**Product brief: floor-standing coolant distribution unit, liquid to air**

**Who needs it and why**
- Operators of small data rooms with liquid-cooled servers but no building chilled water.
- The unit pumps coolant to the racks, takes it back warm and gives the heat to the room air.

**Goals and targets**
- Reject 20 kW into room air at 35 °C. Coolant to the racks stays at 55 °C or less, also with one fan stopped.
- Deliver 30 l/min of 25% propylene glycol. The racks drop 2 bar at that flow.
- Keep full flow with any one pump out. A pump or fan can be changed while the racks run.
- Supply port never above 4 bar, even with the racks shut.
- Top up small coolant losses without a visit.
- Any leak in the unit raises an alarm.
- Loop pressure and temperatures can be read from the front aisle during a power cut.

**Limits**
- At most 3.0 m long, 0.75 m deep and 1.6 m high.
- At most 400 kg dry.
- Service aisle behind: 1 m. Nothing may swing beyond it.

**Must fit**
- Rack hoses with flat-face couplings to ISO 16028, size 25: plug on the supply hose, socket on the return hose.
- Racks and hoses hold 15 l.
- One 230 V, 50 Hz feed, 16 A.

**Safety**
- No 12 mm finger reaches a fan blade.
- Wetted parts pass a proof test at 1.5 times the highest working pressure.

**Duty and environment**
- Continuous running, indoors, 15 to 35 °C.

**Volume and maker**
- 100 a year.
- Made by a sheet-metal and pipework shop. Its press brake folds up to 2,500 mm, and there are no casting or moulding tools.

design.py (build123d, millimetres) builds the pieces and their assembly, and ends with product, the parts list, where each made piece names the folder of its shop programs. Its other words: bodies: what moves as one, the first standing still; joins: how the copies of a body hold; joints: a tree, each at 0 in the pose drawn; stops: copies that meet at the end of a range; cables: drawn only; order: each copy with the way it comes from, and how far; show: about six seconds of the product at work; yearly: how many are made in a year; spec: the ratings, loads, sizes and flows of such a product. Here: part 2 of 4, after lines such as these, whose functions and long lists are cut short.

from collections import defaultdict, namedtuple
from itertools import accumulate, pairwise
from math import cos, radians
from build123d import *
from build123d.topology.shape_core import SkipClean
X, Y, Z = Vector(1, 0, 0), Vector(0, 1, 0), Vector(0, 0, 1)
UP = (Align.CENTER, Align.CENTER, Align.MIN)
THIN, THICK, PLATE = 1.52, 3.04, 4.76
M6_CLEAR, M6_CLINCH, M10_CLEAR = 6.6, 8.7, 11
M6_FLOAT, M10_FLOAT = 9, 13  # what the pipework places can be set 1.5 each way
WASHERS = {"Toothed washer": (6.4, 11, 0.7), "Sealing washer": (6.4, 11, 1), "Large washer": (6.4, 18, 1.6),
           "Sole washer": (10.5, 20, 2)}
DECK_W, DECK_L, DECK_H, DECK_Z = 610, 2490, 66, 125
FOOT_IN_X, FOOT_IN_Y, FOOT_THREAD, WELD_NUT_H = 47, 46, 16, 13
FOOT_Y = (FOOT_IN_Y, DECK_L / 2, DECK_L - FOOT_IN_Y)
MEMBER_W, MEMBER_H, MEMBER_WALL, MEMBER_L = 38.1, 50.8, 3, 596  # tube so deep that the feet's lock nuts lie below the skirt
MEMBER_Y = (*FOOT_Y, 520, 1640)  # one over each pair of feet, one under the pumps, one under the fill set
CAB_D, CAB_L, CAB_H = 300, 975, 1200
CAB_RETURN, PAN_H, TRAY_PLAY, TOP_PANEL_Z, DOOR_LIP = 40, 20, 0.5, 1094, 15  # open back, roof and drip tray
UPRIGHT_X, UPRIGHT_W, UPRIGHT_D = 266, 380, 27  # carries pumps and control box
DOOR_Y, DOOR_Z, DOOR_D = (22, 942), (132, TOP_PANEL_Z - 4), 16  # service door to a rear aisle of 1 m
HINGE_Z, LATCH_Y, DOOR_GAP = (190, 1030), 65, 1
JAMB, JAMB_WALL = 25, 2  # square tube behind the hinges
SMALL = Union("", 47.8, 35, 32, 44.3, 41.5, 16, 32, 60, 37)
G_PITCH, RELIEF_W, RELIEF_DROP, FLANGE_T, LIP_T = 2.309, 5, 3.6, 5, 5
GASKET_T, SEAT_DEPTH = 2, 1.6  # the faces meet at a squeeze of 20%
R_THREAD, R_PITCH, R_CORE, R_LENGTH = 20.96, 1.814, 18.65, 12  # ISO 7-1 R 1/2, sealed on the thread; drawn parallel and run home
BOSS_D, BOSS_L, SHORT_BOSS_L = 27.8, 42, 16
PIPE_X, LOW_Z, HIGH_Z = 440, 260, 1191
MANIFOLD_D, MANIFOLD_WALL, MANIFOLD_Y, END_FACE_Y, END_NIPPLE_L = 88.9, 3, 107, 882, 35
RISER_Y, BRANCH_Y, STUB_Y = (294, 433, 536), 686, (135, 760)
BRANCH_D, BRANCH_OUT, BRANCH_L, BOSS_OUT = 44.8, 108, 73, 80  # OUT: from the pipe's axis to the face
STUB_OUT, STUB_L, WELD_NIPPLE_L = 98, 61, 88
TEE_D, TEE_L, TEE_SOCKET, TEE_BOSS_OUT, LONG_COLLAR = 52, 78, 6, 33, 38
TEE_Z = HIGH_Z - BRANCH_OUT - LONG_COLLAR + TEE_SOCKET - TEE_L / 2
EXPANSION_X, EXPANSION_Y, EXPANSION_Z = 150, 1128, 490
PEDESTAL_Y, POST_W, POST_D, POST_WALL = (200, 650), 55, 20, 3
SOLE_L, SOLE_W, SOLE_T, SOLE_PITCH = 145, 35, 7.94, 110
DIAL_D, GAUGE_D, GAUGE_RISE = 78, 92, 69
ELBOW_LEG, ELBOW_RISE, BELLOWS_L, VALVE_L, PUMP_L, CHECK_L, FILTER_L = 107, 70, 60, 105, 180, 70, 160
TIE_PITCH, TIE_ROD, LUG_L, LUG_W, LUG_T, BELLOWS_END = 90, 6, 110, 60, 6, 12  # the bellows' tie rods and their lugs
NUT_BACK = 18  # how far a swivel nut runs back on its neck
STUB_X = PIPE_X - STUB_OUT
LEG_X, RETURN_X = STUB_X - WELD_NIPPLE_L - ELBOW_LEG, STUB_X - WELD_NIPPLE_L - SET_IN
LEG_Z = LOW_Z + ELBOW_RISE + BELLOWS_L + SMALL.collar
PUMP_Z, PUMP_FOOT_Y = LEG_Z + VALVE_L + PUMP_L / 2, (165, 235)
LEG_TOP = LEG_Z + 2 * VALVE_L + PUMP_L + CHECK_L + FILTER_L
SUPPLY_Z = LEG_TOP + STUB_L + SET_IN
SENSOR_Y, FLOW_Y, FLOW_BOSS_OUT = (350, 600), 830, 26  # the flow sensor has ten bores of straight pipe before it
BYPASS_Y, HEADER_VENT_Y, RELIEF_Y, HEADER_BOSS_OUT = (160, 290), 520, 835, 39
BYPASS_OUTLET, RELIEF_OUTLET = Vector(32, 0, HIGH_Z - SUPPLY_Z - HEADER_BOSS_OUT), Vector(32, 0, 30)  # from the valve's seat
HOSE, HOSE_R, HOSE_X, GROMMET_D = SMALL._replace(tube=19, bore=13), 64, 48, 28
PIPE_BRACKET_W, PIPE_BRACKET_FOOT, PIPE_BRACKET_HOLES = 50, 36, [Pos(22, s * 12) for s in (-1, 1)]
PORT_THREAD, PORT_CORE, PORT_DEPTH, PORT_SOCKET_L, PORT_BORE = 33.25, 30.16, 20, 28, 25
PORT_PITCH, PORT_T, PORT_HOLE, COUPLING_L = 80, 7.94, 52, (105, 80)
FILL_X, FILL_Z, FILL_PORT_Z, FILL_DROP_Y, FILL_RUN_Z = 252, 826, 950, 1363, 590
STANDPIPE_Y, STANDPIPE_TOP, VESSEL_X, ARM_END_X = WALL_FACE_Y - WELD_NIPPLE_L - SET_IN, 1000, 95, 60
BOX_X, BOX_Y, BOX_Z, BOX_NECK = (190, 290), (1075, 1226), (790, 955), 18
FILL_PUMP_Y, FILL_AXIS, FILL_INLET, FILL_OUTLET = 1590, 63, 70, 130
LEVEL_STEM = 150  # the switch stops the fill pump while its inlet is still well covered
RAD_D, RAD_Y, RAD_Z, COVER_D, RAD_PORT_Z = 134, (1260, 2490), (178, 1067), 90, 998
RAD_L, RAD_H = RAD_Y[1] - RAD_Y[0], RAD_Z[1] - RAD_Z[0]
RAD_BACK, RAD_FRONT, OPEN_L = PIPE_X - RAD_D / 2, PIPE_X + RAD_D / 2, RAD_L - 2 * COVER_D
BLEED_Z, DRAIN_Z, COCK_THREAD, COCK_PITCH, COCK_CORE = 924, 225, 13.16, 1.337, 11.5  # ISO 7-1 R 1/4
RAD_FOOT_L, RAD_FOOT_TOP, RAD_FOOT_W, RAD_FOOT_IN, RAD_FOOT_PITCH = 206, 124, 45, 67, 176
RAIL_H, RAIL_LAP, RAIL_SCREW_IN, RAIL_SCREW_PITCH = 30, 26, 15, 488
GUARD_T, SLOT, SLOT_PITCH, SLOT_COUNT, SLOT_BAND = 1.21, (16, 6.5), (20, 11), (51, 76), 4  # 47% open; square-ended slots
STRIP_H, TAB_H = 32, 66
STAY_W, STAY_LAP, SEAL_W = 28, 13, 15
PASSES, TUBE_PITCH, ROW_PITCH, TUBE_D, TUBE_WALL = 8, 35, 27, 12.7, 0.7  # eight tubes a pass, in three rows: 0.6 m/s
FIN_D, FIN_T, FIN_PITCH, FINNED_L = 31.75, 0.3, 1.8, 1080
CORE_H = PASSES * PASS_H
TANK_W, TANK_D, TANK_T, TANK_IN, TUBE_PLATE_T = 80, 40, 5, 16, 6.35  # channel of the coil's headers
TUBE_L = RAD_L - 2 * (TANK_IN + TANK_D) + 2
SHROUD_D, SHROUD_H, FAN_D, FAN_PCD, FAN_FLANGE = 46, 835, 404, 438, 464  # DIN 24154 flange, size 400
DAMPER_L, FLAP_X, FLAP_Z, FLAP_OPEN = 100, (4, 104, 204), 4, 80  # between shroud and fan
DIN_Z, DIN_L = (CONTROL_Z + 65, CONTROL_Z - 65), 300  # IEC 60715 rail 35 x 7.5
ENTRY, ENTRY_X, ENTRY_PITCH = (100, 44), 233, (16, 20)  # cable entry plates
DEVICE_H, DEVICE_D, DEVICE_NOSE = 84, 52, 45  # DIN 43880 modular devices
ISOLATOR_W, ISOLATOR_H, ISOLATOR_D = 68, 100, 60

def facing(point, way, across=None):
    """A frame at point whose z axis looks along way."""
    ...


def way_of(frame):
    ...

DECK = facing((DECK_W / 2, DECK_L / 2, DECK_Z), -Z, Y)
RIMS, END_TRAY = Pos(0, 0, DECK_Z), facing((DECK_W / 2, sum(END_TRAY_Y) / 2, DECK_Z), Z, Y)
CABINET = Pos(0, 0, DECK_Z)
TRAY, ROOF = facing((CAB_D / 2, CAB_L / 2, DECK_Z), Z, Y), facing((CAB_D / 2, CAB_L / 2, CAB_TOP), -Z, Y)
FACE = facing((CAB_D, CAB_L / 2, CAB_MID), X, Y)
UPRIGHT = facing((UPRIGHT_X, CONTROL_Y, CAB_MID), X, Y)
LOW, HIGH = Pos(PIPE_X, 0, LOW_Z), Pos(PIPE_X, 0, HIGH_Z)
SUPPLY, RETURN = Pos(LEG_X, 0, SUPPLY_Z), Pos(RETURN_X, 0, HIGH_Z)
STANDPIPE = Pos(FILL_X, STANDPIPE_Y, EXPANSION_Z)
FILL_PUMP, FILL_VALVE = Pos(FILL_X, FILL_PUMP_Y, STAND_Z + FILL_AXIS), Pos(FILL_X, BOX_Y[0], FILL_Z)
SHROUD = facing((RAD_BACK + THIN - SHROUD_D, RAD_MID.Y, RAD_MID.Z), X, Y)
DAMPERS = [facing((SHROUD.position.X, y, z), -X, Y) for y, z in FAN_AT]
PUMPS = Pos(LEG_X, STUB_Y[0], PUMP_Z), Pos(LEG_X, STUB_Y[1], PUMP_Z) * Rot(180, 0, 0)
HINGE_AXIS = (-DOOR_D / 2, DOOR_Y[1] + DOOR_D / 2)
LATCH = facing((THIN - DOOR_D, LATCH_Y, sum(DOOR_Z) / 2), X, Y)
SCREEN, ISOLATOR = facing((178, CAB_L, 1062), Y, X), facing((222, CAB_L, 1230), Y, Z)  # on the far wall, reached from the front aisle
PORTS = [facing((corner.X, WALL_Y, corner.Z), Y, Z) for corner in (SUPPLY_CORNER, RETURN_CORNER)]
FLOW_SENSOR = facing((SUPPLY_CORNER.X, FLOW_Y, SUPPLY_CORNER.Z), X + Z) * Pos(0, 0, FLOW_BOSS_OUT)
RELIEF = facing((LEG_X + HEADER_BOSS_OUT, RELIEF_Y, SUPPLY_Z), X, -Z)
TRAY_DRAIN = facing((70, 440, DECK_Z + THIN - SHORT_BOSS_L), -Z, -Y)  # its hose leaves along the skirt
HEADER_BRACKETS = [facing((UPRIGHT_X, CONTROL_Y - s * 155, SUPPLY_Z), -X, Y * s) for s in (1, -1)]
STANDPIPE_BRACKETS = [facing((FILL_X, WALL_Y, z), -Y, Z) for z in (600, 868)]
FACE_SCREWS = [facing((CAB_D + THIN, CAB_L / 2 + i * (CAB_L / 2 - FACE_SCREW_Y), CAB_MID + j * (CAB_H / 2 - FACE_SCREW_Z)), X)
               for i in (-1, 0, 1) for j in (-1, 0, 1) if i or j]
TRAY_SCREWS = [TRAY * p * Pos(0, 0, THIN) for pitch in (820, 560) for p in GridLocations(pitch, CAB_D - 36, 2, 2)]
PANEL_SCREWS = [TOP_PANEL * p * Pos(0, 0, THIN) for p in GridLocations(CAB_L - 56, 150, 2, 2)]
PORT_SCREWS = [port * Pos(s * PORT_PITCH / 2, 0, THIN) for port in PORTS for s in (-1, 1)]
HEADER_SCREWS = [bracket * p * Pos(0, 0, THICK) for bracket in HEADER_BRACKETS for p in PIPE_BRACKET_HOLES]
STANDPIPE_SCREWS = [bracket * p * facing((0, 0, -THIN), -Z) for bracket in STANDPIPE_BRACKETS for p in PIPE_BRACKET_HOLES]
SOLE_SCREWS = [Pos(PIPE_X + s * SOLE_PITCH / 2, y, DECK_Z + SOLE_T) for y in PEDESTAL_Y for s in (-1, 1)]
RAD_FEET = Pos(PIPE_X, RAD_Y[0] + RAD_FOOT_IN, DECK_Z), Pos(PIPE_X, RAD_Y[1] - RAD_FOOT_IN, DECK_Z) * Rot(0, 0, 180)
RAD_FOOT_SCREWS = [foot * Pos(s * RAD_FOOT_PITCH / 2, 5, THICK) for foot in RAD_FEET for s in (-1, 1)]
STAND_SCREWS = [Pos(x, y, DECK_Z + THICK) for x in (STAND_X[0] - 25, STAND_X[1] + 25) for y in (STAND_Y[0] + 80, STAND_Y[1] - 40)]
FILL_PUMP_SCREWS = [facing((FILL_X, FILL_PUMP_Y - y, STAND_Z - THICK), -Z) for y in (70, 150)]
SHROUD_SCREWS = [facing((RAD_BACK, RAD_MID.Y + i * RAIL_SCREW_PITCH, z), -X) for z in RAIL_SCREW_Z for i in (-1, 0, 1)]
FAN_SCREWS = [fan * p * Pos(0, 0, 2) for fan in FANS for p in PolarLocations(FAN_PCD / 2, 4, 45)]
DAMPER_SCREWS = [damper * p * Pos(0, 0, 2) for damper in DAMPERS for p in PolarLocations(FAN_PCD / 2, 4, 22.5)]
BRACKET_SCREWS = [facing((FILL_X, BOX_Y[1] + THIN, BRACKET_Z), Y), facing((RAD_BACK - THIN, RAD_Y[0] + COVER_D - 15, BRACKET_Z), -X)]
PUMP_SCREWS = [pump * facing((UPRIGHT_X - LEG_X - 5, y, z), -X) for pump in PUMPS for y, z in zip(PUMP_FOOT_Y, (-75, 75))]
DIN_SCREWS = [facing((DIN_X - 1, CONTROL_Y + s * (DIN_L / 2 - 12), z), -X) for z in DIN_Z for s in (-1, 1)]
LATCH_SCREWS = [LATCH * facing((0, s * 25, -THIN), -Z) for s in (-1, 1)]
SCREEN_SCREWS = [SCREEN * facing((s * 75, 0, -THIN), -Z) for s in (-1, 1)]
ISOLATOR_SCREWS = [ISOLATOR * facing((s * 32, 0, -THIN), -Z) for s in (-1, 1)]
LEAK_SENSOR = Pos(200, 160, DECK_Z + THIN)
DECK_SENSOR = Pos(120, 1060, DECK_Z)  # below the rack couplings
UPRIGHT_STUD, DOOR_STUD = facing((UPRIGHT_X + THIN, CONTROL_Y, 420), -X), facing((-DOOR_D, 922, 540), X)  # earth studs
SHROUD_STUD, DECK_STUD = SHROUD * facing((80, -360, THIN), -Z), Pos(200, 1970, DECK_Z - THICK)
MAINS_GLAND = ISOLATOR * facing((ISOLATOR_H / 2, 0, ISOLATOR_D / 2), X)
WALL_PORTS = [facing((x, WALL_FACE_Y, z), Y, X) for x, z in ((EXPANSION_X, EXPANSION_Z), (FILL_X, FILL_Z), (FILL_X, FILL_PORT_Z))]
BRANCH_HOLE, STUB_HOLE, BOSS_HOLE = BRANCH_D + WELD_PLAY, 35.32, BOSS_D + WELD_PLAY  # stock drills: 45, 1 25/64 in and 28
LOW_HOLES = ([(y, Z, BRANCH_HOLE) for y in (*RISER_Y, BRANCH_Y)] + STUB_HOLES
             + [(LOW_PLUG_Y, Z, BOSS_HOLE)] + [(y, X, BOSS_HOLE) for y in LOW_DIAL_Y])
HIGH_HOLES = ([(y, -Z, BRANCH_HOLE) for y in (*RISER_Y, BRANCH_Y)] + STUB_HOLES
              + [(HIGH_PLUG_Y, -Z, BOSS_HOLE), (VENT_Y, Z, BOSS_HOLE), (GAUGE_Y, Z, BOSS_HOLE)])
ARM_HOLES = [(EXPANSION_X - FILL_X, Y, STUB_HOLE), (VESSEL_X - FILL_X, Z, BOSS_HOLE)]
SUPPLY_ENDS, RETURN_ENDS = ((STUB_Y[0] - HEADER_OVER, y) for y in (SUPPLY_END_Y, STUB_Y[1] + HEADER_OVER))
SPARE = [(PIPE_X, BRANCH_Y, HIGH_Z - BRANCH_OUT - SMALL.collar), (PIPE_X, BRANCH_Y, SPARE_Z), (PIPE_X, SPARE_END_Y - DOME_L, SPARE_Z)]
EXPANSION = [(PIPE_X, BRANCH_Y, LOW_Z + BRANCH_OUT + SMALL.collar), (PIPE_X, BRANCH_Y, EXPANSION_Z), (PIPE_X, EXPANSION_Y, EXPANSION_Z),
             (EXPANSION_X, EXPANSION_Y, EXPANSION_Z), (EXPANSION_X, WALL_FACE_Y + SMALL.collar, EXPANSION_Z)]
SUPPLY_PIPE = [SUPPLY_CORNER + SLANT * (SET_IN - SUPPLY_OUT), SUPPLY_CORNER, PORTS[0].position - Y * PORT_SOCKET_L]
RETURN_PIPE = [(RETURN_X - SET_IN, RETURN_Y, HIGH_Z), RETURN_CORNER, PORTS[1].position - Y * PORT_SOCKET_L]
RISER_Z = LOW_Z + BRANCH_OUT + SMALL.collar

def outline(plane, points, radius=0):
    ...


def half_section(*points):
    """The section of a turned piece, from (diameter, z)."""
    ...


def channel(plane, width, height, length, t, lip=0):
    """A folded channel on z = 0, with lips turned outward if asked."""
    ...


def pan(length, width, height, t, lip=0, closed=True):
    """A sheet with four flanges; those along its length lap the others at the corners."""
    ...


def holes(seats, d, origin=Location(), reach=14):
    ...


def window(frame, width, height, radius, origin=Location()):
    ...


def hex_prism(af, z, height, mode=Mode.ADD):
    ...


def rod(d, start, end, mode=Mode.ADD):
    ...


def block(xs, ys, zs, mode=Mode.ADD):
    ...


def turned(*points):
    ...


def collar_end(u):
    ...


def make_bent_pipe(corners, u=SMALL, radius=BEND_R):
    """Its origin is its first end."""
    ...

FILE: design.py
def make_radiator_foot():
    height, x = RAD_Z[0] - DECK_Z, RAD_FOOT_L / 2
    with BuildPart() as foot:
        channel(Plane.YZ, RAD_FOOT_W, height, RAD_FOOT_L, THICK)
        splay = [(-x, 0), (x, 0), (x, 3 * THICK), (RAD_FOOT_TOP / 2, height), (-RAD_FOOT_TOP / 2, height), (-x, 3 * THICK)]
        extrude(outline(Plane.XZ, splay), RAD_FOOT_W, both=True, mode=Mode.INTERSECT)
        holes(RAD_FOOT_SCREWS[:2], M6_FLOAT, RAD_FEET[0])
    return foot.part


GUARD_L, GUARD_H = OPEN_L - 2, RAD_H - 4

GUARD_HOLES = [(i * RAIL_SCREW_PITCH, s * (RAD_H / 2 - RAIL_SCREW_IN)) for s in (-1, 1) for i in (-1, 0, 1)]


def slot_centre(i, j):
    return (i - SLOT_COUNT[0] / 2 + 0.25 + j % 2 / 2) * SLOT_PITCH[0], (j - (SLOT_COUNT[1] - 1) / 2) * SLOT_PITCH[1]

def make_guard():
    """One sheet, perforated a band of rows at a time."""
    field = SLOT_COUNT[1] * SLOT_PITCH[1]
    bands = []
    for first in range(0, SLOT_COUNT[1], SLOT_BAND):
        middle = (first + SLOT_BAND / 2) * SLOT_PITCH[1] - field / 2
        slots = [Wire.make_rect(*SLOT, Plane(slot_centre(i, j))) for i in range(SLOT_COUNT[0]) for j in range(first, first + SLOT_BAND)]
        bands.append(Face(Wire.make_rect(GUARD_L, SLOT_BAND * SLOT_PITCH[1], Plane((0, middle))), slots))
    for s in (-1, 1):
        screws = [Wire.make_circle(M6_CLEAR / 2, Plane((x, y))) for x, y in GUARD_HOLES if s * y > 0]
        bands.append(Face(Wire.make_rect(GUARD_L, (GUARD_H - field) / 2, Plane((0, s * (GUARD_H + field) / 4))), screws))
    first, *rest = [Solid.extrude(band, Z * GUARD_T) for band in bands]
    with SkipClean():
        return first.fuse(*rest, glue=True)


def make_guard_stay():  # spot-welded inside a cover; the guard's side edge lies on it
    with BuildPart() as stay:
        Box(STAY_W, RAD_H - 2 * (RAIL_H + 4), THIN, align=UP)
    return stay.part


def make_clamp_strip():
    """Its origin is the middle screw; the tabs point to -y."""
    x, top = GUARD_L / 2, RAIL_SCREW_IN
    low, tip = top - STRIP_H, top - TAB_H
    half = [(x, top), (x, tip), (x - 66, tip), (x - 90, low), (58, low), (42, tip)]
    with BuildPart() as strip:
        extrude(outline(Plane.XY, [(-x, y) for x, y in half] + half[::-1], 6), THIN, Z)
        holes(GridLocations(RAIL_SCREW_PITCH, 0, 3, 1), M6_CLEAR)
    return strip.part


def make_fan_shroud():
    with BuildPart() as shroud:
        pan(OPEN_L - 4, SHROUD_H, SHROUD_D, THIN, lip=25)
        holes(DAMPERS, FAN_D, SHROUD)
        holes(DAMPER_SCREWS, M6_CLINCH, SHROUD)
        holes(SHROUD_SCREWS, M6_CLEAR, SHROUD, 4)
        holes([SHROUD_STUD], 6, SHROUD)
    return shroud.part

# Bought parts, to their outside sizes

def make_screw(d=6, length=12, head=10.5, height=3.3, key=4):  # ISO 7380
    with BuildPart() as screw:
        revolve(half_section((0, -length), (d - 1.2, -length), (d, 0.6 - length), (d, 0), (head, 0), (head, 0.15 * height),
                             (0.9 * head, 0.45 * height), (0.7 * head, 0.8 * height), (0.45 * head, height), (0, height)), Axis.Z)
        hex_prism(key, 0.35 * height, height, Mode.SUBTRACT)
    return screw.part


def make_nut(d, af, height):
    with BuildPart() as nut:
        hex_prism(af, 0, height)
        Cylinder(d / 2, 3 * height, mode=Mode.SUBTRACT)
    return nut.part


def make_sole_nut():
    with BuildPart() as nut:
        add(make_nut(10, 16, 13))
        add(make_washer(10, 25, 3))
    return nut.part


def make_clinch_nut():
    return turned((6, -0.9), (M6_CLINCH, -0.9), (M6_CLINCH, 0), (11, 0), (11, 4), (6, 4))


def make_earth_stud():
    return turned((0, 0), (6, 0), (6, 15.4), (4.8, 16), (0, 16))


def make_washer(bore, d, t):
    return turned((bore, 0), (d, 0), (d, t), (bore, t))


def make_finned_tube(as_one=12):
    """Stock finned tube with bare ends; twelve fins are drawn as one"""
    pitch, t, bore, end = as_one * FIN_PITCH, as_one * FIN_T, TUBE_D - 2 * TUBE_WALL, TUBE_L / 2
    fins = [(i + 0.5) * pitch - FINNED_L / 2 for i in range(round(FINNED_L / pitch))]
    comb = [point for z in fins for point in ((TUBE_D, z - t / 2), (FIN_D, z - t / 2), (FIN_D, z + t / 2), (TUBE_D, z + t / 2))]
    return turned((bore, -end), (TUBE_D, -end), *comb, (TUBE_D, end), (bore, end))


def make_foot_pad():
    return turned((0, 0), (62, 0), (62, 10), (54, 17), (30, 23), (0, 23))


def make_foot_stud():
    with BuildPart() as stud:
        rod(FOOT_THREAD, Z * 23, Z * 100)
        hex_prism(19, 23, 14)
    return stud.part


def dial_case(d, back):
    """The dial lies on z = 0."""
    return half_section((0, back), (d - 6, back), (d - 3, back + 2), (d - 3, 2), (d, 2), (d, 7), (d - 2, 8), (d - 9, 8), (d - 9, 7),
                        (d - 7, 7), (d - 7, 5), (d - 9, 5), (d - 9, 1), (d - 7, 1), (d - 7, 0), (0, 0))


DIAL_OUT = 17  # from a thermometer's boss to its dial


def make_thermometer_case(stem=45):
    with BuildPart() as case:
        revolve(dial_case(DIAL_D, 9 - DIAL_OUT), Axis.Z)
        hex_prism(24, -DIAL_OUT, 9)
        rod(R_THREAD, -Z * DIAL_OUT, -Z * (DIAL_OUT + R_LENGTH))
        rod(6, -Z * DIAL_OUT, -Z * (DIAL_OUT + stem))
    return case.part


GAUGE_BACK = 28


def make_gauge_case():
    with BuildPart() as case:
        revolve(dial_case(GAUGE_D, -GAUGE_BACK), Axis.Z)
        rod(18, (0, -GAUGE_D / 2, -GAUGE_BACK / 2), (0, 8 - GAUGE_D / 2, -GAUGE_BACK / 2))
    return case.part


def make_gauge_stem():
    with BuildPart() as stem:
        rod(R_THREAD, -Z * R_LENGTH, (0, 0, 0))
        hex_prism(27, 0, 14)
        rod(25, Z * 14, Z * (GAUGE_RISE - GAUGE_D / 2))
    return stem.part


def make_dial(d):
    with BuildPart() as dial:
        Cylinder(d / 2 - 3.5, 1, align=UP)
        with BuildSketch(Plane.XY.offset(1)):
            with PolarLocations(d / 2 - 9, 31, -45, 270, endpoint=True):
                Rectangle(4, 0.6)
            with PolarLocations(d / 2 - 11, 7, -45, 270, endpoint=True):
                Rectangle(8, 1.2)
        extrude(amount=-0.4, mode=Mode.SUBTRACT)
        Cylinder(1.05, 3, mode=Mode.SUBTRACT)
    return dial.part


def make_needle(d):
    with BuildPart() as needle:
        extrude(outline(Plane.XY.offset(2), [(-12, -2.4), (0.36 * d, -0.4), (0.36 * d, 0.4), (-12, 2.4)]), 0.6, Z)
        rod(9, Z * 2, Z * 3.5)
        rod(2, (0, 0, 0), Z * 2)
    return needle.part


def make_dial_window(d):
    return turned((0, 5), (d - 7, 5), (d - 7, 7), (0, 7))


def screwed_in(*points, af=24, hex_h=10, probe=0):
    """A fitting with an R 1/2 thread under a hexagon; its seat is on z = 0."""
    with BuildPart() as fitting:
        revolve(half_section((0, -R_LENGTH), (R_THREAD, -R_LENGTH), (R_THREAD, hex_h), *points), Axis.Z)
        hex_prism(af, 0, hex_h)
        if probe:
            rod(8, (0, 0, 0), -Z * probe)
    return fitting.part


def make_air_vent():
    with BuildPart() as vent:
        add(screwed_in((24, 25), (24, 28), (29, 28), (29, 58), (23, 62), (23, 77), (20, 79), (0, 79), af=25, hex_h=25))
        hex_prism(30, 30, 25)
    return vent.part


def make_plug():
    with BuildPart() as plug:
        revolve(half_section((0, -R_LENGTH), (R_THREAD, -R_LENGTH), (R_THREAD, 0), (30, 0), (30, 4), (28, 5), (0, 5)), Axis.Z)
        hex_prism(10, -2, 8, Mode.SUBTRACT)
    return plug.part


def make_cock():
    with BuildPart() as cock:
        revolve(half_section((0, -10), (COCK_THREAD, -10), (COCK_THREAD, 29), (8, 29), (8, 35), (12, 35), (12, 43), (0, 43)), Axis.Z)
        hex_prism(15, 19, 10)
    return cock.part


def make_sensor():
    return screwed_in((27, 10), (27, 65), (14, 65), (14, 80), (0, 80), probe=30)


def make_level_switch():
    with BuildPart() as switch:
        add(screwed_in((16, 10), (16, 25), (0, 25), probe=LEVEL_STEM))
        rod(17, Z * (40 - LEVEL_STEM), Z * (10 - LEVEL_STEM))
    return switch.part


def make_vessel():  # takes the growth of 50 l in unit and racks between 0.5 and 0.9 bar
    return screwed_in((R_THREAD, 22), (90, 30), (126, 45), (140, 70), (140, 345), (126, 370), (90, 385), (14, 392), (14, 405), (0, 405))


def angle_fitting(outlet, *top, tail=True):
    """A body on an R 1/2 thread, with an outlet toward +x: a hose tail, or Rp 1/2."""
    with BuildPart() as fitting:
        add(screwed_in((30, 10), (30, outlet.Z + 15), *top))
        rod(27, (0, 0, outlet.Z), outlet)
        if tail:
            rod(HOSE.bore + 0.6, outlet, outlet + X * 24)  # the hose stretches over it; its barbs are left out
        else:
            rod(R_THREAD, outlet, outlet - X * 15, Mode.SUBTRACT)
    return fitting.part


def make_relief_valve():
    return angle_fitting(RELIEF_OUTLET, (34, 45), (34, 75), (0, 75))


def make_bypass_valve():
    return angle_fitting(BYPASS_OUTLET, (36, 50), (36, 105), (0, 105), tail=False)


def make_hose_elbow():
    with BuildPart() as elbow:
        add(angle_fitting(RELIEF_OUTLET, (0, 45)))
        rod(10, -Z * R_LENGTH, Z * (RELIEF_OUTLET.Z + 7), Mode.SUBTRACT)
        rod(9, Z * RELIEF_OUTLET.Z, RELIEF_OUTLET + X * 24, Mode.SUBTRACT)
    return elbow.part


BYPASS_END = Vector(LEG_X - BYPASS_OUTLET.X - RETURN_X + HEADER_BOSS_OUT, BYPASS_Y[0] - BYPASS_Y[1], 0)


def make_bypass_hose():
    """From its seat on the return header, round to the bypass valve."""
    back = BYPASS_END.X - 30 - HOSE_R
    with BuildPart() as hose:
        add(make_bent_pipe([(0, 0, 0), (back, 0, 0), (back, BYPASS_END.Y, 0), BYPASS_END], HOSE, HOSE_R))
        for end in (Vector(), BYPASS_END):
            with Locations(facing(end, -X)):
                add(screwed_in((22, 10), (22, 28), (0, 28)))
            rod(HOSE.bore, end + X * R_LENGTH, end - X * 28, Mode.SUBTRACT)
    return hose.part


def make_grommet():
    return turned((HOSE.tube, 3), (GROMMET_D + 8, 3), (GROMMET_D + 8, 0), (GROMMET_D, 0), (GROMMET_D, -THIN), (GROMMET_D + 1.4, -THIN),
                  (GROMMET_D + 1.4, -THIN - 3), (HOSE.tube, -THIN - 3))


def coupling(length, *outside):
    """Its poppet shuts before the halves part; it is left out"""
    with BuildPart() as half:
        revolve(half_section((0, 2 - PORT_DEPTH), (PORT_THREAD, 2 - PORT_DEPTH), (PORT_THREAD, 16), *outside, (0, length)), Axis.Z)
        hex_prism(41, 0, 16)
        rod(PORT_BORE, -Z * PORT_DEPTH, Z * length, Mode.SUBTRACT)
    return half.part


def make_supply_coupling(length=COUPLING_L[0]):  # the socket, with its sleeve
    return coupling(length, (48, 16), (48, length - 45), (55, length - 45), (55, length - 2), (51, length))


def make_return_coupling(length=COUPLING_L[1]):  # the plug, with its ball groove
    return coupling(length, (44, 16), (44, length - 30), (36, length - 26), (36, length - 18), (33, length - 16), (33, length - 13),
                    (36, length - 11), (36, length))


def make_bellows():  # takes up the leg's length, and gives way when a pump is changed
    """Two tie rods carry its pressure thrust. Their nuts lie outside the lugs, and are locked once the leg is made up."""
    span = BELLOWS_L - 2 * BELLOWS_END
    folds = [(46 if i % 2 else SMALL.tube, BELLOWS_END + i * span / 10) for i in range(11)]
    with BuildPart() as bellows:
        revolve(half_section((SMALL.bore, 0), (SMALL.tube, 0), *folds, (SMALL.tube, BELLOWS_L), (SMALL.bore, BELLOWS_L)), Axis.Z)
        for side in (-1, 1):
            inside = Plane((0, 0, (BELLOWS_L + side * span) / 2), x_dir=Y, z_dir=Z * side)
            with BuildSketch(inside):
                SlotOverall(LUG_L, LUG_W)
                Circle(SMALL.bore / 2, mode=Mode.SUBTRACT)
            extrude(amount=LUG_T)
            with Locations(inside.offset(LUG_T)), GridLocations(TIE_PITCH, 0, 2, 1):
                add(make_nut(TIE_ROD, 10, 8))
        with Locations((0, 0, BELLOWS_L / 2)), GridLocations(0, TIE_PITCH, 1, 2):
            Cylinder(TIE_ROD / 2, BELLOWS_L + 8)
    return bellows.part


def make_hose_clip():
    with BuildPart() as clip:
        rod(HOSE.tube + 1.6, X * 7, X * 16)
        rod(8, (11.5, -12, 13.5), (11.5, 12, 13.5))
        rod(HOSE.tube, (0, 0, 0), X * 20, Mode.SUBTRACT)
    return clip.part


def make_filler_cap():
    return turned((SMALL.thread, -SMALL.grip), (60, -SMALL.grip), (60, 8), (54, 12), (0, 12), (0, 0), (SMALL.thread, 0))


def inline_body(length, waist):
    """The section of a body with a collar and a neck for its G 1 1/2 swivel nut on z = 0, and a male end on z = length."""
    u, neck = SMALL, FLANGE_T + LIP_T + NUT_BACK + 2
    return half_section((u.bore, SEAT_DEPTH), *collar_end(u), (u.tube, neck), (waist, neck + 4), (waist, length - 24), (u.thread, length - 20),
                        (u.thread, length), (u.bore, length))


def make_check_valve():
    with BuildPart() as valve:
        revolve(inline_body(CHECK_L, 52), Axis.Z)
        hex_prism(55, CHECK_L - 35, 10)
        rod(SMALL.bore, (0, 0, 0), Z * CHECK_L, Mode.SUBTRACT)
    return valve.part


def make_filter():
    with BuildPart() as body:
        revolve(inline_body(FILTER_L, 72), Axis.Z)
        rod(64, (-26, 0, 90), (-95, 0, 50))  # the bowl unscrews toward the door
        rod(24, (-95, 0, 50), (-107, 0, 43))
        rod(12, (-100, 0, 44), (-100, 0, 5))  # drain cock
        rod(10, (-30, 0, 128), (-52, 0, 128))  # bleed screw
        rod(SMALL.bore, (0, 0, 0), Z * FILTER_L, Mode.SUBTRACT)
    return body.part


BALL_R, BALL_Z, STEM_OUT = 25, 57, 46


def make_valve_body():
    """The stem stands along -x; the lever's heel swings between two lugs on the neck."""
    middle = Z * BALL_Z
    with BuildPart() as body:
        revolve(inline_body(VALVE_L, 60), Axis.Z)
        rod(30, middle - X * 20, middle - X * STEM_OUT)
        with Locations(middle):
            Sphere(BALL_R + 0.05, mode=Mode.SUBTRACT)
        rod(12.1, middle, middle - X * STEM_OUT, Mode.SUBTRACT)
        for y, z in (((-8, -3), (-13, -8)), ((8, 13), (3, 8))):
            block((-STEM_OUT - 5, -STEM_OUT), y, [middle.Z + v for v in z])
    return body.part


def make_valve_lever():
    """Ball, stem and lever, about the ball's centre."""
    with BuildPart() as lever:
        Sphere(BALL_R)
        rod(12, -X * 20, -X * (STEM_OUT + 16))
        block((-STEM_OUT - 5, -STEM_OUT - 0.5), (-3, 3), (-14, 0))
        block((-STEM_OUT - 16, -STEM_OUT - 12), (-10, 10), (-10, 105))
        Cylinder(SMALL.bore / 2, 3 * BALL_R, mode=Mode.SUBTRACT)
    return lever.part


def make_pump():
    """In-line pump with a canned motor along +y, its drive at the motor's end, and a foot toward +x."""
    foot = UPRIGHT_X - LEG_X
    with BuildPart() as pump:
        rod(SMALL.thread, -Z * PUMP_L / 2, Z * PUMP_L / 2)
        rod(110, -Y * 40, Y * 45)
        rod(104, Y * 45, Y * 215)
        block((-60, 60), (215, 265), (-58, 58))
        rod(20, (45, 265, 0), (45, 285, 0))  # plug
        block((40, foot), (PUMP_FOOT_Y[0] - 10, PUMP_FOOT_Y[1] - 25), (-25, 25))
        block((foot - 5, foot), (PUMP_FOOT_Y[0] - 15, PUMP_FOOT_Y[1] + 15), (-90, 90))
        rod(SMALL.bore, -Z * PUMP_L, Z * PUMP_L, Mode.SUBTRACT)
        holes(PUMP_SCREWS[:2], M6_FLOAT, PUMPS[0])
    return pump.part


def make_fill_pump():
    """About the middle of its head: the inlet looks along +y, the outlet up."""
    with BuildPart() as pump:
        rod(100, -Y * 30, Y * 35)
        rod(108, -Y * 180, -Y * 30)
        revolve(outline(Plane.XY, [(0, -180), (0, -200), (30, -200), (46, -195), (54, -180)]), Axis.Y)
        block((-35, 35), (-170, -50), (-FILL_AXIS, -40))
        rod(SMALL.thread, (0, 0, 0), Y * FILL_INLET)
        rod(SMALL.thread, (0, 0, 0), Z * FILL_OUTLET)
        rod(SMALL.bore, -Y * 16, Y * FILL_INLET, Mode.SUBTRACT)
        rod(SMALL.bore - 2, (0, 0, 0), Z * FILL_OUTLET, Mode.SUBTRACT)
        holes(FILL_PUMP_SCREWS, 6, FILL_PUMP, 18)
    return pump.part


def make_fill_drive():
    with BuildPart() as drive:
        block((-150, -72), (-265, -150), (2 - FILL_AXIS, 78))
        fillet(drive.edges().filter_by(Axis.Z), 5)
        block((-72, -45), (-178, -152), (-20, 20))
        rod(108, -Y * 180, -Y * 30, Mode.SUBTRACT)
    return drive.part


def make_fill_socket():
    return turned((0, -10), (20, -10), (20, 0), (34, 0), (34, 22), (26, 26), (26, 50), (14, 58), (0, 58))


def make_fill_valve():
    length = BOX_Y[1] - BOX_Y[0]
    xs, zs = [x - FILL_X for x in BOX_X], [z - FILL_Z for z in BOX_Z]
    with BuildPart() as valve:
        block(xs, (0, length), zs)
        fillet(valve.edges().filter_by(Axis.Z), 3)
        block(xs, (-1, length + 1), (zs[1] - 3, zs[1] - 2), Mode.SUBTRACT)  # the lid's seam
        block((xs[0] + 1, xs[1] - 1), (1, length - 1), (zs[1] - 3, zs[1] - 2))
        rod(SMALL.thread, -Y * BOX_NECK, Y * (length + BOX_NECK))
        rod(18, (20, 28, zs[0]), (20, 28, zs[0] - 16))
        rod(SMALL.bore, -Y * BOX_NECK, Y * (length + BOX_NECK), Mode.SUBTRACT)
        holes(BRACKET_SCREWS[:1], 6, FILL_VALVE, 18)
    return valve.part


def make_fan_frame():
    r = FAN_D / 2
    with BuildPart() as fan:
        revolve(half_section((FAN_D, 0), (FAN_FLANGE, 0), (FAN_FLANGE, 2), (FAN_D + 4, 2), (FAN_D + 4, 84), (FAN_D, 84)), Axis.Z)
        with BuildSketch(Plane.XY.offset(81)):
            for ring in range(192, 70, -11):
                Circle(ring + 1)
                Circle(ring - 1, mode=Mode.SUBTRACT)
            Rectangle(2 * r + 2, 6)
            Rectangle(6, 2 * r + 2)
        extrude(amount=3)
        rod(144, Z * 70, Z * 135)
        rod(24, (0, 0, 115), (0, 100, 115))  # plug
        rod(20.1, Z * 70, Z * 100, Mode.SUBTRACT)
        holes(PolarLocations(FAN_PCD / 2, 4, 45), M6_CLEAR, reach=3)
    return fan.part


def make_fan_rotor():  # turning right-handed about +z, it blows along +z
    with BuildPart() as blade:
        extrude(outline(Plane.XY, [(60, -28), (185, -58), (196, -20), (196, 20), (185, 58), (60, 28)], 10), 1.5, both=True)
    with BuildPart() as rotor:
        rod(140, Z * 8, Z * 69.5)
        rod(20, Z * 60, Z * 99.5)
        with Locations((0, 0, 40)), PolarLocations(0, 5):
            add(blade.part, rotation=(-28, 0, 0))
    return rotor.part


def make_damper_frame():  # the flaps shut on the lip and the two bars at its inlet
    r, lip, seat = FAN_D / 2, FAN_D - 14, FLAP_Z - 0.5
    with BuildPart() as frame:
        revolve(half_section((lip, 0), (FAN_FLANGE, 0), (FAN_FLANGE, 2), (FAN_D + 4, 2), (FAN_D + 4, DAMPER_L - 2), (FAN_FLANGE, DAMPER_L - 2),
                             (FAN_FLANGE, DAMPER_L), (FAN_D, DAMPER_L), (FAN_D, seat), (lip, seat)), Axis.Z)
        with BuildSketch():
            with GridLocations(2 * FLAP_X[1] - 10, 0, 2, 1):
                Rectangle(5, FAN_D)
            Circle(r, mode=Mode.INTERSECT)
        extrude(amount=seat)
        with Locations((0, 0, DAMPER_L - 8)), PolarLocations(FAN_PCD / 2, 4, 45):
            Cylinder(6, 6, align=UP)
        for x in FLAP_X[:2]:
            for s in (-1, 1):
                rod(4.2, (s * x, -r - 3, FLAP_Z), (s * x, r + 3, FLAP_Z), Mode.SUBTRACT)
        holes(DAMPER_SCREWS[:4], M6_CLEAR, DAMPERS[0], 3)
        holes(FAN_SCREWS[:4], 6, DAMPERS[0])
    return frame.part


def make_flap(i):  # the fan's suction opens it, and a light spring on its spindle shuts it
    r, x = FAN_D / 2, FLAP_X[i]
    with BuildPart() as flap:
        block((x, FLAP_X[i + 1] - 3), (-r, r), (FLAP_Z - 0.5, FLAP_Z + 0.5))
        Cylinder(r - 2, 20, mode=Mode.INTERSECT)
        rod(4, (x, -r - 2, FLAP_Z), (x, r + 2, FLAP_Z))
        Cylinder(r + 2, 20, mode=Mode.INTERSECT)
    return flap.part


def make_air_seal():  # between header and cover: keeps air from passing round the core; drawn squeezed by 27%
    with BuildPart() as seal:
        block((TANK_W / 2, RAD_D / 2 - THIN), (-SEAL_W / 2, SEAL_W / 2), (10 - CORE_H / 2, CORE_H / 2 - 10))
    return seal.part

def make_rail_seal():  # the same between rail and fins; drawn squeezed by 34%
    with BuildPart() as seal:
        with Locations((ROW_PITCH, 0, THIN)):
            Box(SEAL_W, FINNED_L, (RAD_H - CORE_H + TUBE_PITCH - FIN_D) / 2 - 2 * THIN, align=UP)
    return seal.part


def make_door_pad():  # holds the latch's cam against the cabinet's flange; drawn squeezed by 28%
    with BuildPart() as pad:
        Box(12, 120, DOOR_D - THIN, align=UP)
    return pad.part


def make_hinge_pin():
    with BuildPart() as half:
        revolve(half_section((0, -40), (8, -40), (14, -34), (14, 0), (8, 0), (8, 24), (6, 26), (0, 26)), Axis.Z)
        block((5, DOOR_D / 2), (-3, 3), (-34, -1))
    return half.part


def make_hinge_socket():
    with BuildPart() as half:
        revolve(half_section((8.2, 0), (14, 0), (14, 34), (8, 40), (0, 40), (0, 28), (8.2, 28)), Axis.Z)
        block((-3, 3), (-DOOR_D / 2, -5), (1, 34))
    return half.part


def make_latch_body():
    with BuildPart() as body:
        block((-14, 14), (-35, 35), (0, 12))
        rod(14.1, (0, 0, 0), Z * 12, Mode.SUBTRACT)
        holes(LATCH_SCREWS, 6, LATCH)
        for xs, ys in (((-14, -9), (3, 8)), ((3, 8), (-14, -9))):
            block(xs, ys, (12, 15))
    return body.part


def make_latch_cam():
    with BuildPart() as cam:
        rod(14, -Z * 14, Z * (DOOR_D + 3))
        block((-3, 3), (-7, 7), (-14, -8), Mode.SUBTRACT)  # for the key
        block((-14, 0), (-3, 3), (12.2, 15))
        block((-40, 8), (-9, 9), (DOOR_D, DOOR_D + 3))
    return cam.part


def make_screen():
    with BuildPart() as screen:
        block((-100, 100), (-72, 72), (0, 28))
        fillet(screen.edges().filter_by(Axis.Z), 8)
        block((-80, 80), (-50, 50), (27, 28), Mode.SUBTRACT)
        rod(16, -Z * 10, (0, 0, 0))
        holes(SCREEN_SCREWS, 6, SCREEN, 16)
    return screen.part


def make_isolator():
    with BuildPart() as isolator:
        Box(ISOLATOR_H, ISOLATOR_W, ISOLATOR_D, align=UP)
        fillet(isolator.edges().filter_by(Axis.Z), 5)
        rod(54, Z * ISOLATOR_D, Z * (ISOLATOR_D + 8))
        block((-26, 26), (-6, 6), (ISOLATOR_D + 8, ISOLATOR_D + 24))
        rod(16, -Z * 10, (0, 0, 0))  # rear gland
        holes(ISOLATOR_SCREWS, 6, ISOLATOR, 16)
        holes([MAINS_GLAND], 16, ISOLATOR, 10)
    return isolator.part

def make_din_rail():
    half = [(13.5, 0), (13.5, 6.5), (17.5, 6.5), (17.5, 7.5), (12.5, 7.5), (12.5, 1)]
    with BuildPart() as rail:
        extrude(outline(Plane.YZ, half + [(-y, z) for y, z in half[::-1]]), DIN_L / 2, both=True)
        holes(GridLocations(DIN_L - 24, 0, 2, 1), M6_CLEAR)
    return rail.part


def make_device(width, knob=8):
    """A modular device whose foot clips round the rail's lips."""
    with BuildPart() as device:
        span = (0.1 - width / 2, width / 2 - 0.1)
        block(span, (-DEVICE_H / 2, DEVICE_H / 2), (4, DEVICE_D))
        block(span, (-DEVICE_NOSE / 2, DEVICE_NOSE / 2), (DEVICE_D, DEVICE_D + 16))
        block((-width / 3, width / 3), (0, 10), (DEVICE_D + 16, DEVICE_D + 16 + knob))
        block((-width, width), (-16.9, 16.9), (0, 7.5), Mode.SUBTRACT)
        block((-width, width), (-17.5, 17.5), (6.5, 7.5), Mode.SUBTRACT)
    return device.part


ENTRY_HOLES = GridLocations(*ENTRY_PITCH, 6, 2).locations


def make_cable_entry():
    """A rubber plate whose groove snaps into the sheet."""
    with BuildPart() as entry:
        for grow, z, height in ((5, 0, 5), (0, -THIN, THIN), (0.7, -THIN - 3, 3)):
            extrude(window(Pos(0, 0, z), ENTRY[0] + 2 * grow, ENTRY[1] + 2 * grow, 4 + grow), height)
        holes(ENTRY_HOLES, 8)  # each has a membrane that grips its cable, or stays shut; drawn open
    return entry.part


def make_gland():
    with BuildPart() as gland:
        revolve(half_section((9, -8), (16, -8), (16, 0), (15.2, 3.5), (15.2, 5.5), (19, 5.5), (19, 20), (15.2, 25), (9, 25)), Axis.Z)
        hex_prism(19, 0, 3.5)
        hex_prism(19, 7, 12)
        rod(9, -Z * 8, Z * 25, Mode.SUBTRACT)
    return gland.part


def make_leak_sensor():
    with BuildPart() as sensor:
        Box(30, 40, 22, align=UP)
    return sensor.part


# Assembly: every copy is placed, joined and given its step in one go

places, joins, order = defaultdict(list), [], []


def copy(name, frame):
    places[name].append(frame)
    return f"{name}-{len(places[name])}"


def put(steps, name, frames, way=None, travel=60, then=(), **joined):
    """Puts one copy, or a list of them, in place from the given way; joined is a kind of join and what it holds to."""
    names = [copy(name, frame) for frame in (frames if isinstance(frames, list) else [frames])]
    steps.append({"put": names} | ({"path": [way * travel, *then]} if way is not None and steps else {}))
    joins.extend([n, other, kind] for n in names for kind, others in joined.items() for other in ([others] if isinstance(others, str) else others))
    return names if isinstance(frames, list) else names[0]


def put_group(steps, name, inner, *path):
    """Puts what was built aside in place; the path leads from its place outward."""
    steps += [{"group": name, "steps": inner}, {"put": ["@" + name]} | ({"path": list(path)} if path else {})]


def put_unit(steps, parts, *path):
    """Puts the pieces of one bought unit in place together."""
    names = [copy(name, frame) for name, frame in parts]
    steps.append({"put": names, "path": list(path)})
    return names


def screws(steps, seats, *then, name="Screw", washer=None):
    way, under = way_of(seats[0]), []
    if washer:
        under = put(steps, washer, list(seats), way, 30, then)
        seats = [seat * Pos(0, 0, WASHERS[washer][2]) for seat in seats]
    return under + put(steps, name, list(seats), way, 30, then)


def mounting_screws(steps, seats, *then):
    screws(steps, seats, *then, name="Mounting screw, thread lock", washer="Large washer")


def clinch_nuts(steps, sheet, seats, grip):
    put(steps, "Clinch nut", [seat * facing((0, 0, -grip), -Z) for seat in seats], -way_of(seats[0]), 12, press=sheet)


def earth_stud(steps, sheet, seat):
    return put(steps, "Earth stud", seat, -way_of(seat), 30, press=sheet)


def earth_nut(steps, seat, t=THIN):  # on sheet that is masked bare; the wires' ring lugs are left out
    return screws(steps, [seat * Pos(0, 0, t)], name="Earth nut", washer="Toothed washer")


def named(u, name):
    return (u.name + name).capitalize()


def union_end(steps, pipe, frame, u=SMALL, collar="collar"):  # the nut is run on last, but goes in with its pipe
    """Welds a collar on with its nut behind it."""
    way = -way_of(frame)
    inner = []
    name = put(inner, named(u, collar), frame, weld=pipe)
    put(inner, named(u, "union nut"), frame, -way, 120)
    put_group(steps, name, inner, way * 60)
    late.append((frame, u))
    return name


def gaskets(steps):
    while late:
        frame, u = late.pop(0)
        put(steps, named(u, "gasket"), frame, -way_of(frame), 30)


def blank_off(steps, frame, u):
    inner = []
    name = put(inner, named(u, "blank"), frame)
    put(inner, named(u, "union nut"), frame, way_of(frame), 60)
    put(inner, named(u, "gasket"), frame, -way_of(frame), 30)
    put_group(steps, name, inner, way_of(frame) * 40)


def branch(pipe, axis, station, side, out):
    """The frame of a face that stands out from a pipe's axis."""
    return facing(pipe.position + axis * station + side * out, side, axis)


def flipped(frame):
    return frame * Rot(180, 0, 0)


late, needles = [], []


def dial(steps, kind, frame, pointing, way, extra=(), case="case"):
    parts = [(f"{kind} needle", frame * Rot(0, 0, pointing))] + [(f"{kind} {part}", frame) for part in (case, "dial", "window")]
    needles.append((put_unit(steps, parts + list(extra), way * 110)[0], frame, pointing))


# Deck, on its feet
steps = []
deck = put(steps, "Deck", DECK)
clinch_nuts(steps, deck, TRAY_SCREWS, THIN + THICK)
earth_stud(steps, deck, DECK_STUD)
clinch_nuts(steps, deck, RAD_FOOT_SCREWS + STAND_SCREWS, 2 * THICK)
members = put(steps, "Cross member", [Pos(DECK_W / 2, y, DECK_Z - THICK - MEMBER_H / 2) for y in MEMBER_Y], -Z, 80, weld=deck)
foot_at = [Pos(x, y, 0) for y in FOOT_Y for x in (FOOT_IN_X, DECK_W - FOOT_IN_X)]
nut_z = DECK_Z - THICK - MEMBER_H - WELD_NUT_H
for i, member in enumerate(members[:3]):
    put(steps, "Weld nut", [foot * Pos(0, 0, nut_z) for foot in foot_at[2 * i:2 * i + 2]], -Z, 40, weld=member)
put(steps, "Sole nut", [seat * facing((0, 0, -SOLE_T - THICK), -Z) for seat in SOLE_SCREWS], -Z, 30, weld=deck)
put(steps, "Front rim", RIMS, Z, 40, weld=deck)  # rims and end tray are seal-welded
put(steps, "Back rim", RIMS, Z, 40, weld=deck)
put(steps, "End tray", END_TRAY, Z, 40, weld=deck)
put_group(order, "deck", steps)
earth_nut(order, DECK_STUD, THICK)
put(order, "Lock nut", [foot * Pos(0, 0, nut_z - 8) for foot in foot_at], -Z, 40)
for foot in foot_at:
    put_unit(order, [("Foot stud", foot), ("Foot pad", foot)], Z * -60)

# Cabinet: the tray is seal-welded and the roof stitched into the shell, with the upright between them
steps, inner = [], []
cabinet = put(steps, "Cabinet", CABINET)
clinch_nuts(steps, cabinet, FACE_SCREWS, 2 * THIN)
clinch_nuts(steps, cabinet, PANEL_SCREWS, 2 * THIN)
tray = put(steps, "Drip tray", TRAY, -Z, 40, weld=cabinet)
put(steps, "Short boss", TRAY_DRAIN, -Z, weld=tray)
upright = put(inner, "Upright", UPRIGHT, weld=tray)
clinch_nuts(inner, upright, PUMP_SCREWS, 5 + THIN)
clinch_nuts(inner, upright, DIN_SCREWS, 1 + 2 * THIN)
clinch_nuts(inner, upright, HEADER_SCREWS, THICK + THIN)
earth_stud(inner, upright, UPRIGHT_STUD)
put_group(steps, "upright", inner, Z * CAB_H)
put(steps, "Jamb", Pos(THIN + JAMB / 2, CAB_L - THIN - JAMB / 2, DECK_Z + PAN_H), X, 40, weld=cabinet)
put(steps, "Roof", ROOF, Z, 40, weld=[cabinet, upright])
put(steps, "Hinge pin", [Pos(*HINGE_AXIS, z) for z in HINGE_Z], -X, 30, weld=cabinet)
put_group(order, "cabinet", steps, Z * 100)  # on a bead of sealant, which closes its foot and the rims' ends
screws(order, TRAY_SCREWS, Z * 20, X * -300, washer="Sealing washer")
put(order, "Hose elbow", TRAY_DRAIN, -Z, 30)  # for a hose to the room's drain
put(order, "Leak sensor", LEAK_SENSOR, Z, 30, glue=tray)
put(order, "Leak sensor", DECK_SENSOR, Z, 30, glue=deck)
put(order, "Touch screen", SCREEN, Y, 30)
put(order, "Isolator", ISOLATOR, Y, 30)
screws(order, SCREEN_SCREWS + ISOLATOR_SCREWS, Y * -60, X * -300, washer="Toothed washer")
put(order, "Mains gland", MAINS_GLAND, Z, 30)
earth_nut(order, UPRIGHT_STUD)
put(order, "Face panel", FACE, X, 40)
screws(order, FACE_SCREWS)


def manifold(name, origin, side, bosses):
    """The welded manifold, with its branches toward side."""
    steps = []
    pipe = put(steps, name, origin)
    put(steps, "Manifold cap", origin * facing(Y * MANIFOLD_Y, -Y), -Y, weld=pipe)
    put(steps, "End nipple", origin * facing(Y * END_FACE_Y, Y), Y, weld=pipe)
    put(steps, "Branch nipple", [branch(origin, Y, y, side, BRANCH_OUT) for y in (*RISER_Y, BRANCH_Y)], side, weld=pipe)
    for y, way in bosses:
        put(steps, "Boss", branch(origin, Y, y, way, BOSS_OUT), way, weld=pipe)
    for y in STUB_Y:
        union_end(steps, pipe, flipped(branch(origin, Y, y, -X, STUB_OUT)), collar="stub collar")
    return pipe, steps


def pipe_run(steps, name, frame, ends, u, *path):
    inner = []
    pipe = put(inner, name, frame)
    for end in ends:
        union_end(inner, pipe, end, u)
    if name == "Spare branch":
        put(inner, "Dome", facing(SPARE[-1], Y), Y, weld=pipe)
    gaskets(inner)
    put_group(steps, pipe, inner, *path)


# Manifolds, risers and branches are joined aside and pushed on to the cabinet as one
front = []
lower, steps = manifold("Lower manifold", LOW, Z, [(y, side) for y, side, d in LOW_HOLES if d == BOSS_HOLE])
for y in PEDESTAL_Y:
    post = put(steps, "Post", LOW * Pos(0, y, 0), -Z, weld=lower)
    put(steps, "Sole plate", Pos(PIPE_X, y, DECK_Z), -Z, weld=post)
gaskets(steps)
put_group(front, "lower manifold", steps)
for y in RISER_Y:
    steps, tee_at = [], Pos(PIPE_X, y, TEE_Z)
    pipe = top = put(steps, "Riser" if y == RISER_Y[1] else "Gauge riser", Pos(PIPE_X, y, RISER_Z))
    if y != RISER_Y[1]:
        top = put(steps, "Gauge tee", tee_at, Z, weld=pipe)
        put(steps, "Short boss", branch(tee_at, Y, 0, X, TEE_BOSS_OUT), X, weld=top)
    union_end(steps, pipe, branch(LOW, Y, y, Z, BRANCH_OUT), collar="orifice collar")
    union_end(steps, top, branch(HIGH, Y, y, -Z, BRANCH_OUT), collar="collar" if top == pipe else "long collar")
    gaskets(steps)
    put_group(front, pipe, steps, Z * 60)
pipe_run(front, "Expansion pipe", Pos(EXPANSION[0]), [branch(LOW, Y, BRANCH_Y, Z, BRANCH_OUT), WALL_PORTS[0]], SMALL, Z * 60)
upper, steps = manifold("Upper manifold", HIGH, -Z, [(y, side) for y, side, d in HIGH_HOLES if d == BOSS_HOLE])
gaskets(steps)
put_group(front, "upper manifold", steps, Z * 60)
pipe_run(front, "Spare branch", Pos(SPARE[0]), [branch(HIGH, Y, BRANCH_Y, -Z, BRANCH_OUT)], SMALL, Z * -60)
put_group(order, "manifolds", front, X * 40, Z * 25, X * 400)  # over the deck's rim
screws(order, SOLE_SCREWS, name="Sole screw, thread lock", washer="Sole washer")


def bossed(steps, name, pipe, seat):
    """Welds a boss on, and screws a fitting into it."""
    put(steps, "Short boss", seat, way_of(seat), weld=pipe)
    return put(steps, name, seat, way_of(seat))


# Standpipe: ties the expansion vessel and the fill line to the pumps' suction
steps = []
standpipe = put(steps, "Standpipe", STANDPIPE)
arm = put(steps, "Vessel arm", STANDPIPE, -X, weld=standpipe)
cap = put(steps, "Vent cap", Pos(FILL_X, STANDPIPE_Y, STANDPIPE_TOP), Z, weld=standpipe)
put(steps, "Header cap", facing((ARM_END_X, STANDPIPE_Y, EXPANSION_Z), -X), -X, weld=arm)
for port, pipe in zip(WALL_PORTS, (arm, standpipe, standpipe)):
    put(steps, "Weld nipple", port, Y, weld=pipe)
for i, bracket in enumerate(put(steps, "Standpipe bracket", STANDPIPE_BRACKETS, Y, weld=standpipe)):
    put(steps, "Bracket nut", [STANDPIPE_BRACKETS[i] * p * Pos(0, 0, THICK) for p in PIPE_BRACKET_HOLES], -Y, 20, weld=bracket)
bossed(steps, "Air vent", cap, Pos(FILL_X, STANDPIPE_Y, STANDPIPE_TOP + SHORT_BOSS_L))
bossed(steps, "Expansion vessel", arm, branch(STANDPIPE, X, *ARM_HOLES[1][:2], HEADER_BOSS_OUT))
put_group(order, "standpipe", steps, Y * -70, X * -400)
mounting_screws(order, STANDPIPE_SCREWS)
blank_off(order, WALL_PORTS[2], SMALL)


def header(side, origin, ends, corners, port):
    """A header with its caps, and the pipe to its port."""
    steps = []
    pipe = put(steps, f"{side} header", origin)
    for y, way in zip(ends, (-Y, Y)):
        put(steps, "Header cap", origin * facing(Y * y, way), way, weld=pipe)
    tail = put(steps, f"{side} pipe", Pos(corners[0]), (corners[1] - corners[0]).normalized(), weld=pipe)
    socket = put(steps, "Port socket", port, Y, weld=tail)
    put(steps, "Port plate", port * Pos(0, 0, -PORT_T), Y, weld=socket)
    return pipe, tail, steps


sensor_at = branch(SUPPLY, Y, SENSOR_Y[0], -X, HEADER_BOSS_OUT), branch(RETURN, Y, SENSOR_Y[1], -X, HEADER_BOSS_OUT), FLOW_SENSOR
bypass_at = branch(RETURN, Y, BYPASS_Y[1], -X, HEADER_BOSS_OUT)
pipe, tail, steps = header("Return", RETURN, RETURN_ENDS, RETURN_PIPE, PORTS[1])
put(steps, "Weld nipple", [facing((STUB_X, y, HIGH_Z), X) for y in STUB_Y], X, weld=pipe)
put(steps, "Short boss", bypass_at, -X, weld=pipe)
bossed(steps, "Pressure sensor", pipe, sensor_at[1])
put_group(order, "return header", steps, X * -45, Y * -42, X * -400)

# Supply header: its bypass keeps a pump's least flow when the racks are shut, and its relief valve holds the port to the loop's rating
pipe, tail, steps = header("Supply", SUPPLY, SUPPLY_ENDS, SUPPLY_PIPE, PORTS[0])
put(steps, "Header bracket", HEADER_BRACKETS, X, weld=pipe)

for y in STUB_Y:
    union_end(steps, pipe, Pos(LEG_X, y, LEG_TOP), collar="stub collar")
bossed(steps, "Pressure sensor", pipe, sensor_at[0])
bossed(steps, "Flow sensor", tail, FLOW_SENSOR)
bossed(steps, "Bypass valve", pipe, facing((LEG_X, BYPASS_Y[0], SUPPLY_Z + HEADER_BOSS_OUT), Z, -X))
bossed(steps, "Air vent", pipe, branch(SUPPLY, Y, HEADER_VENT_Y, Z, HEADER_BOSS_OUT))
relief = bossed(steps, "Relief valve", pipe, RELIEF)
gaskets(steps)
put_group(order, "supply header", steps, Y * -42, X * -300)
mounting_screws(order, HEADER_SCREWS, Z * -60, X * -300)
mounting_screws(order, PORT_SCREWS)
put(order, "Supply coupling", PORTS[0], Y, 30)
put(order, "Return coupling", PORTS[1], Y, 30)
put(order, "Bypass hose", Pos(bypass_at.position), -X, 300)

# Pump legs: bellows and valve stand on the elbow; valve, filter and check valve hang from the header; the pump slides in between them
levers = []


def ball_valve(steps, frame):
    centre = frame * Pos(0, 0, BALL_Z)
    lever, body, nut = put_unit(steps, [("Valve lever", centre), ("Valve body", frame), ("Valve nut", frame)], Z * 40)
    levers.append((lever, body, centre))
    return nut


for y, pump_at, turn in zip(STUB_Y, PUMPS, (0, 90)):  # the second suction valve is turned, so that its lever shuts toward the door
    steps = []
    level = [Pos(LEG_X, y, LEG_Z + rise) for rise in accumulate((VALVE_L, PUMP_L, CHECK_L, FILTER_L))]
    elbow = put(steps, "Suction elbow", Pos(STUB_X - WELD_NIPPLE_L, y, LOW_Z))
    put(steps, "Weld nipple", facing((STUB_X, y, LOW_Z), X), X, weld=elbow)
    bellows = put(steps, "Bellows", Pos(LEG_X, y, LOW_Z + ELBOW_RISE) * Rot(0, 0, turn), Z, weld=elbow)
    union_end(steps, bellows, flipped(Pos(LEG_X, y, LEG_Z)))
    gaskets(steps)
    lower_nut = ball_valve(steps, flipped(level[0] * Rot(0, 0, turn)))
    put(steps, "Gasket", flipped(level[0]), Z, 30)
    put_group(order, elbow, steps, X * -400)
    steps = []
    check, upper_nut = put_unit(steps, [("Check valve", level[1]), ("Check nut", level[1])], Z * 40)
    put(steps, "Gasket", level[1], -Z, 30)
    put(steps, "Gasket", level[2], Z, 30)
    put_unit(steps, [("Filter", level[2]), ("Filter nut", level[2])], Z * 40)
    put(steps, "Gasket", level[3], Z, 30)
    ball_valve(steps, level[3])
    put_group(order, check, steps, Z * -20, X * -400)
    put(order, "Pump", pump_at, -X, 400)
    order[-1]["aside"] = {lower_nut: -Z * NUT_BACK, upper_nut: Z * NUT_BACK}
mounting_screws(order, PUMP_SCREWS)

# Fill set: tank, pump and valve, joined to the standpipe by a spool of two collars; it is screwed down before the radiator covers its screws
steps, inner = [], []
collar = put(steps, "Collar", WALL_PORTS[1])
put(steps, "Union nut", WALL_PORTS[1], Y, 80)
late.append((WALL_PORTS[1], SMALL))

union_end(steps, collar, facing((FILL_X, BOX_Y[0] - BOX_NECK, FILL_Z), -Y, X))
gaskets(steps)
put_group(order, "spool", steps, Y * 40)
put(order, "Fill valve", FILL_VALVE, Y, 40)
steps = []
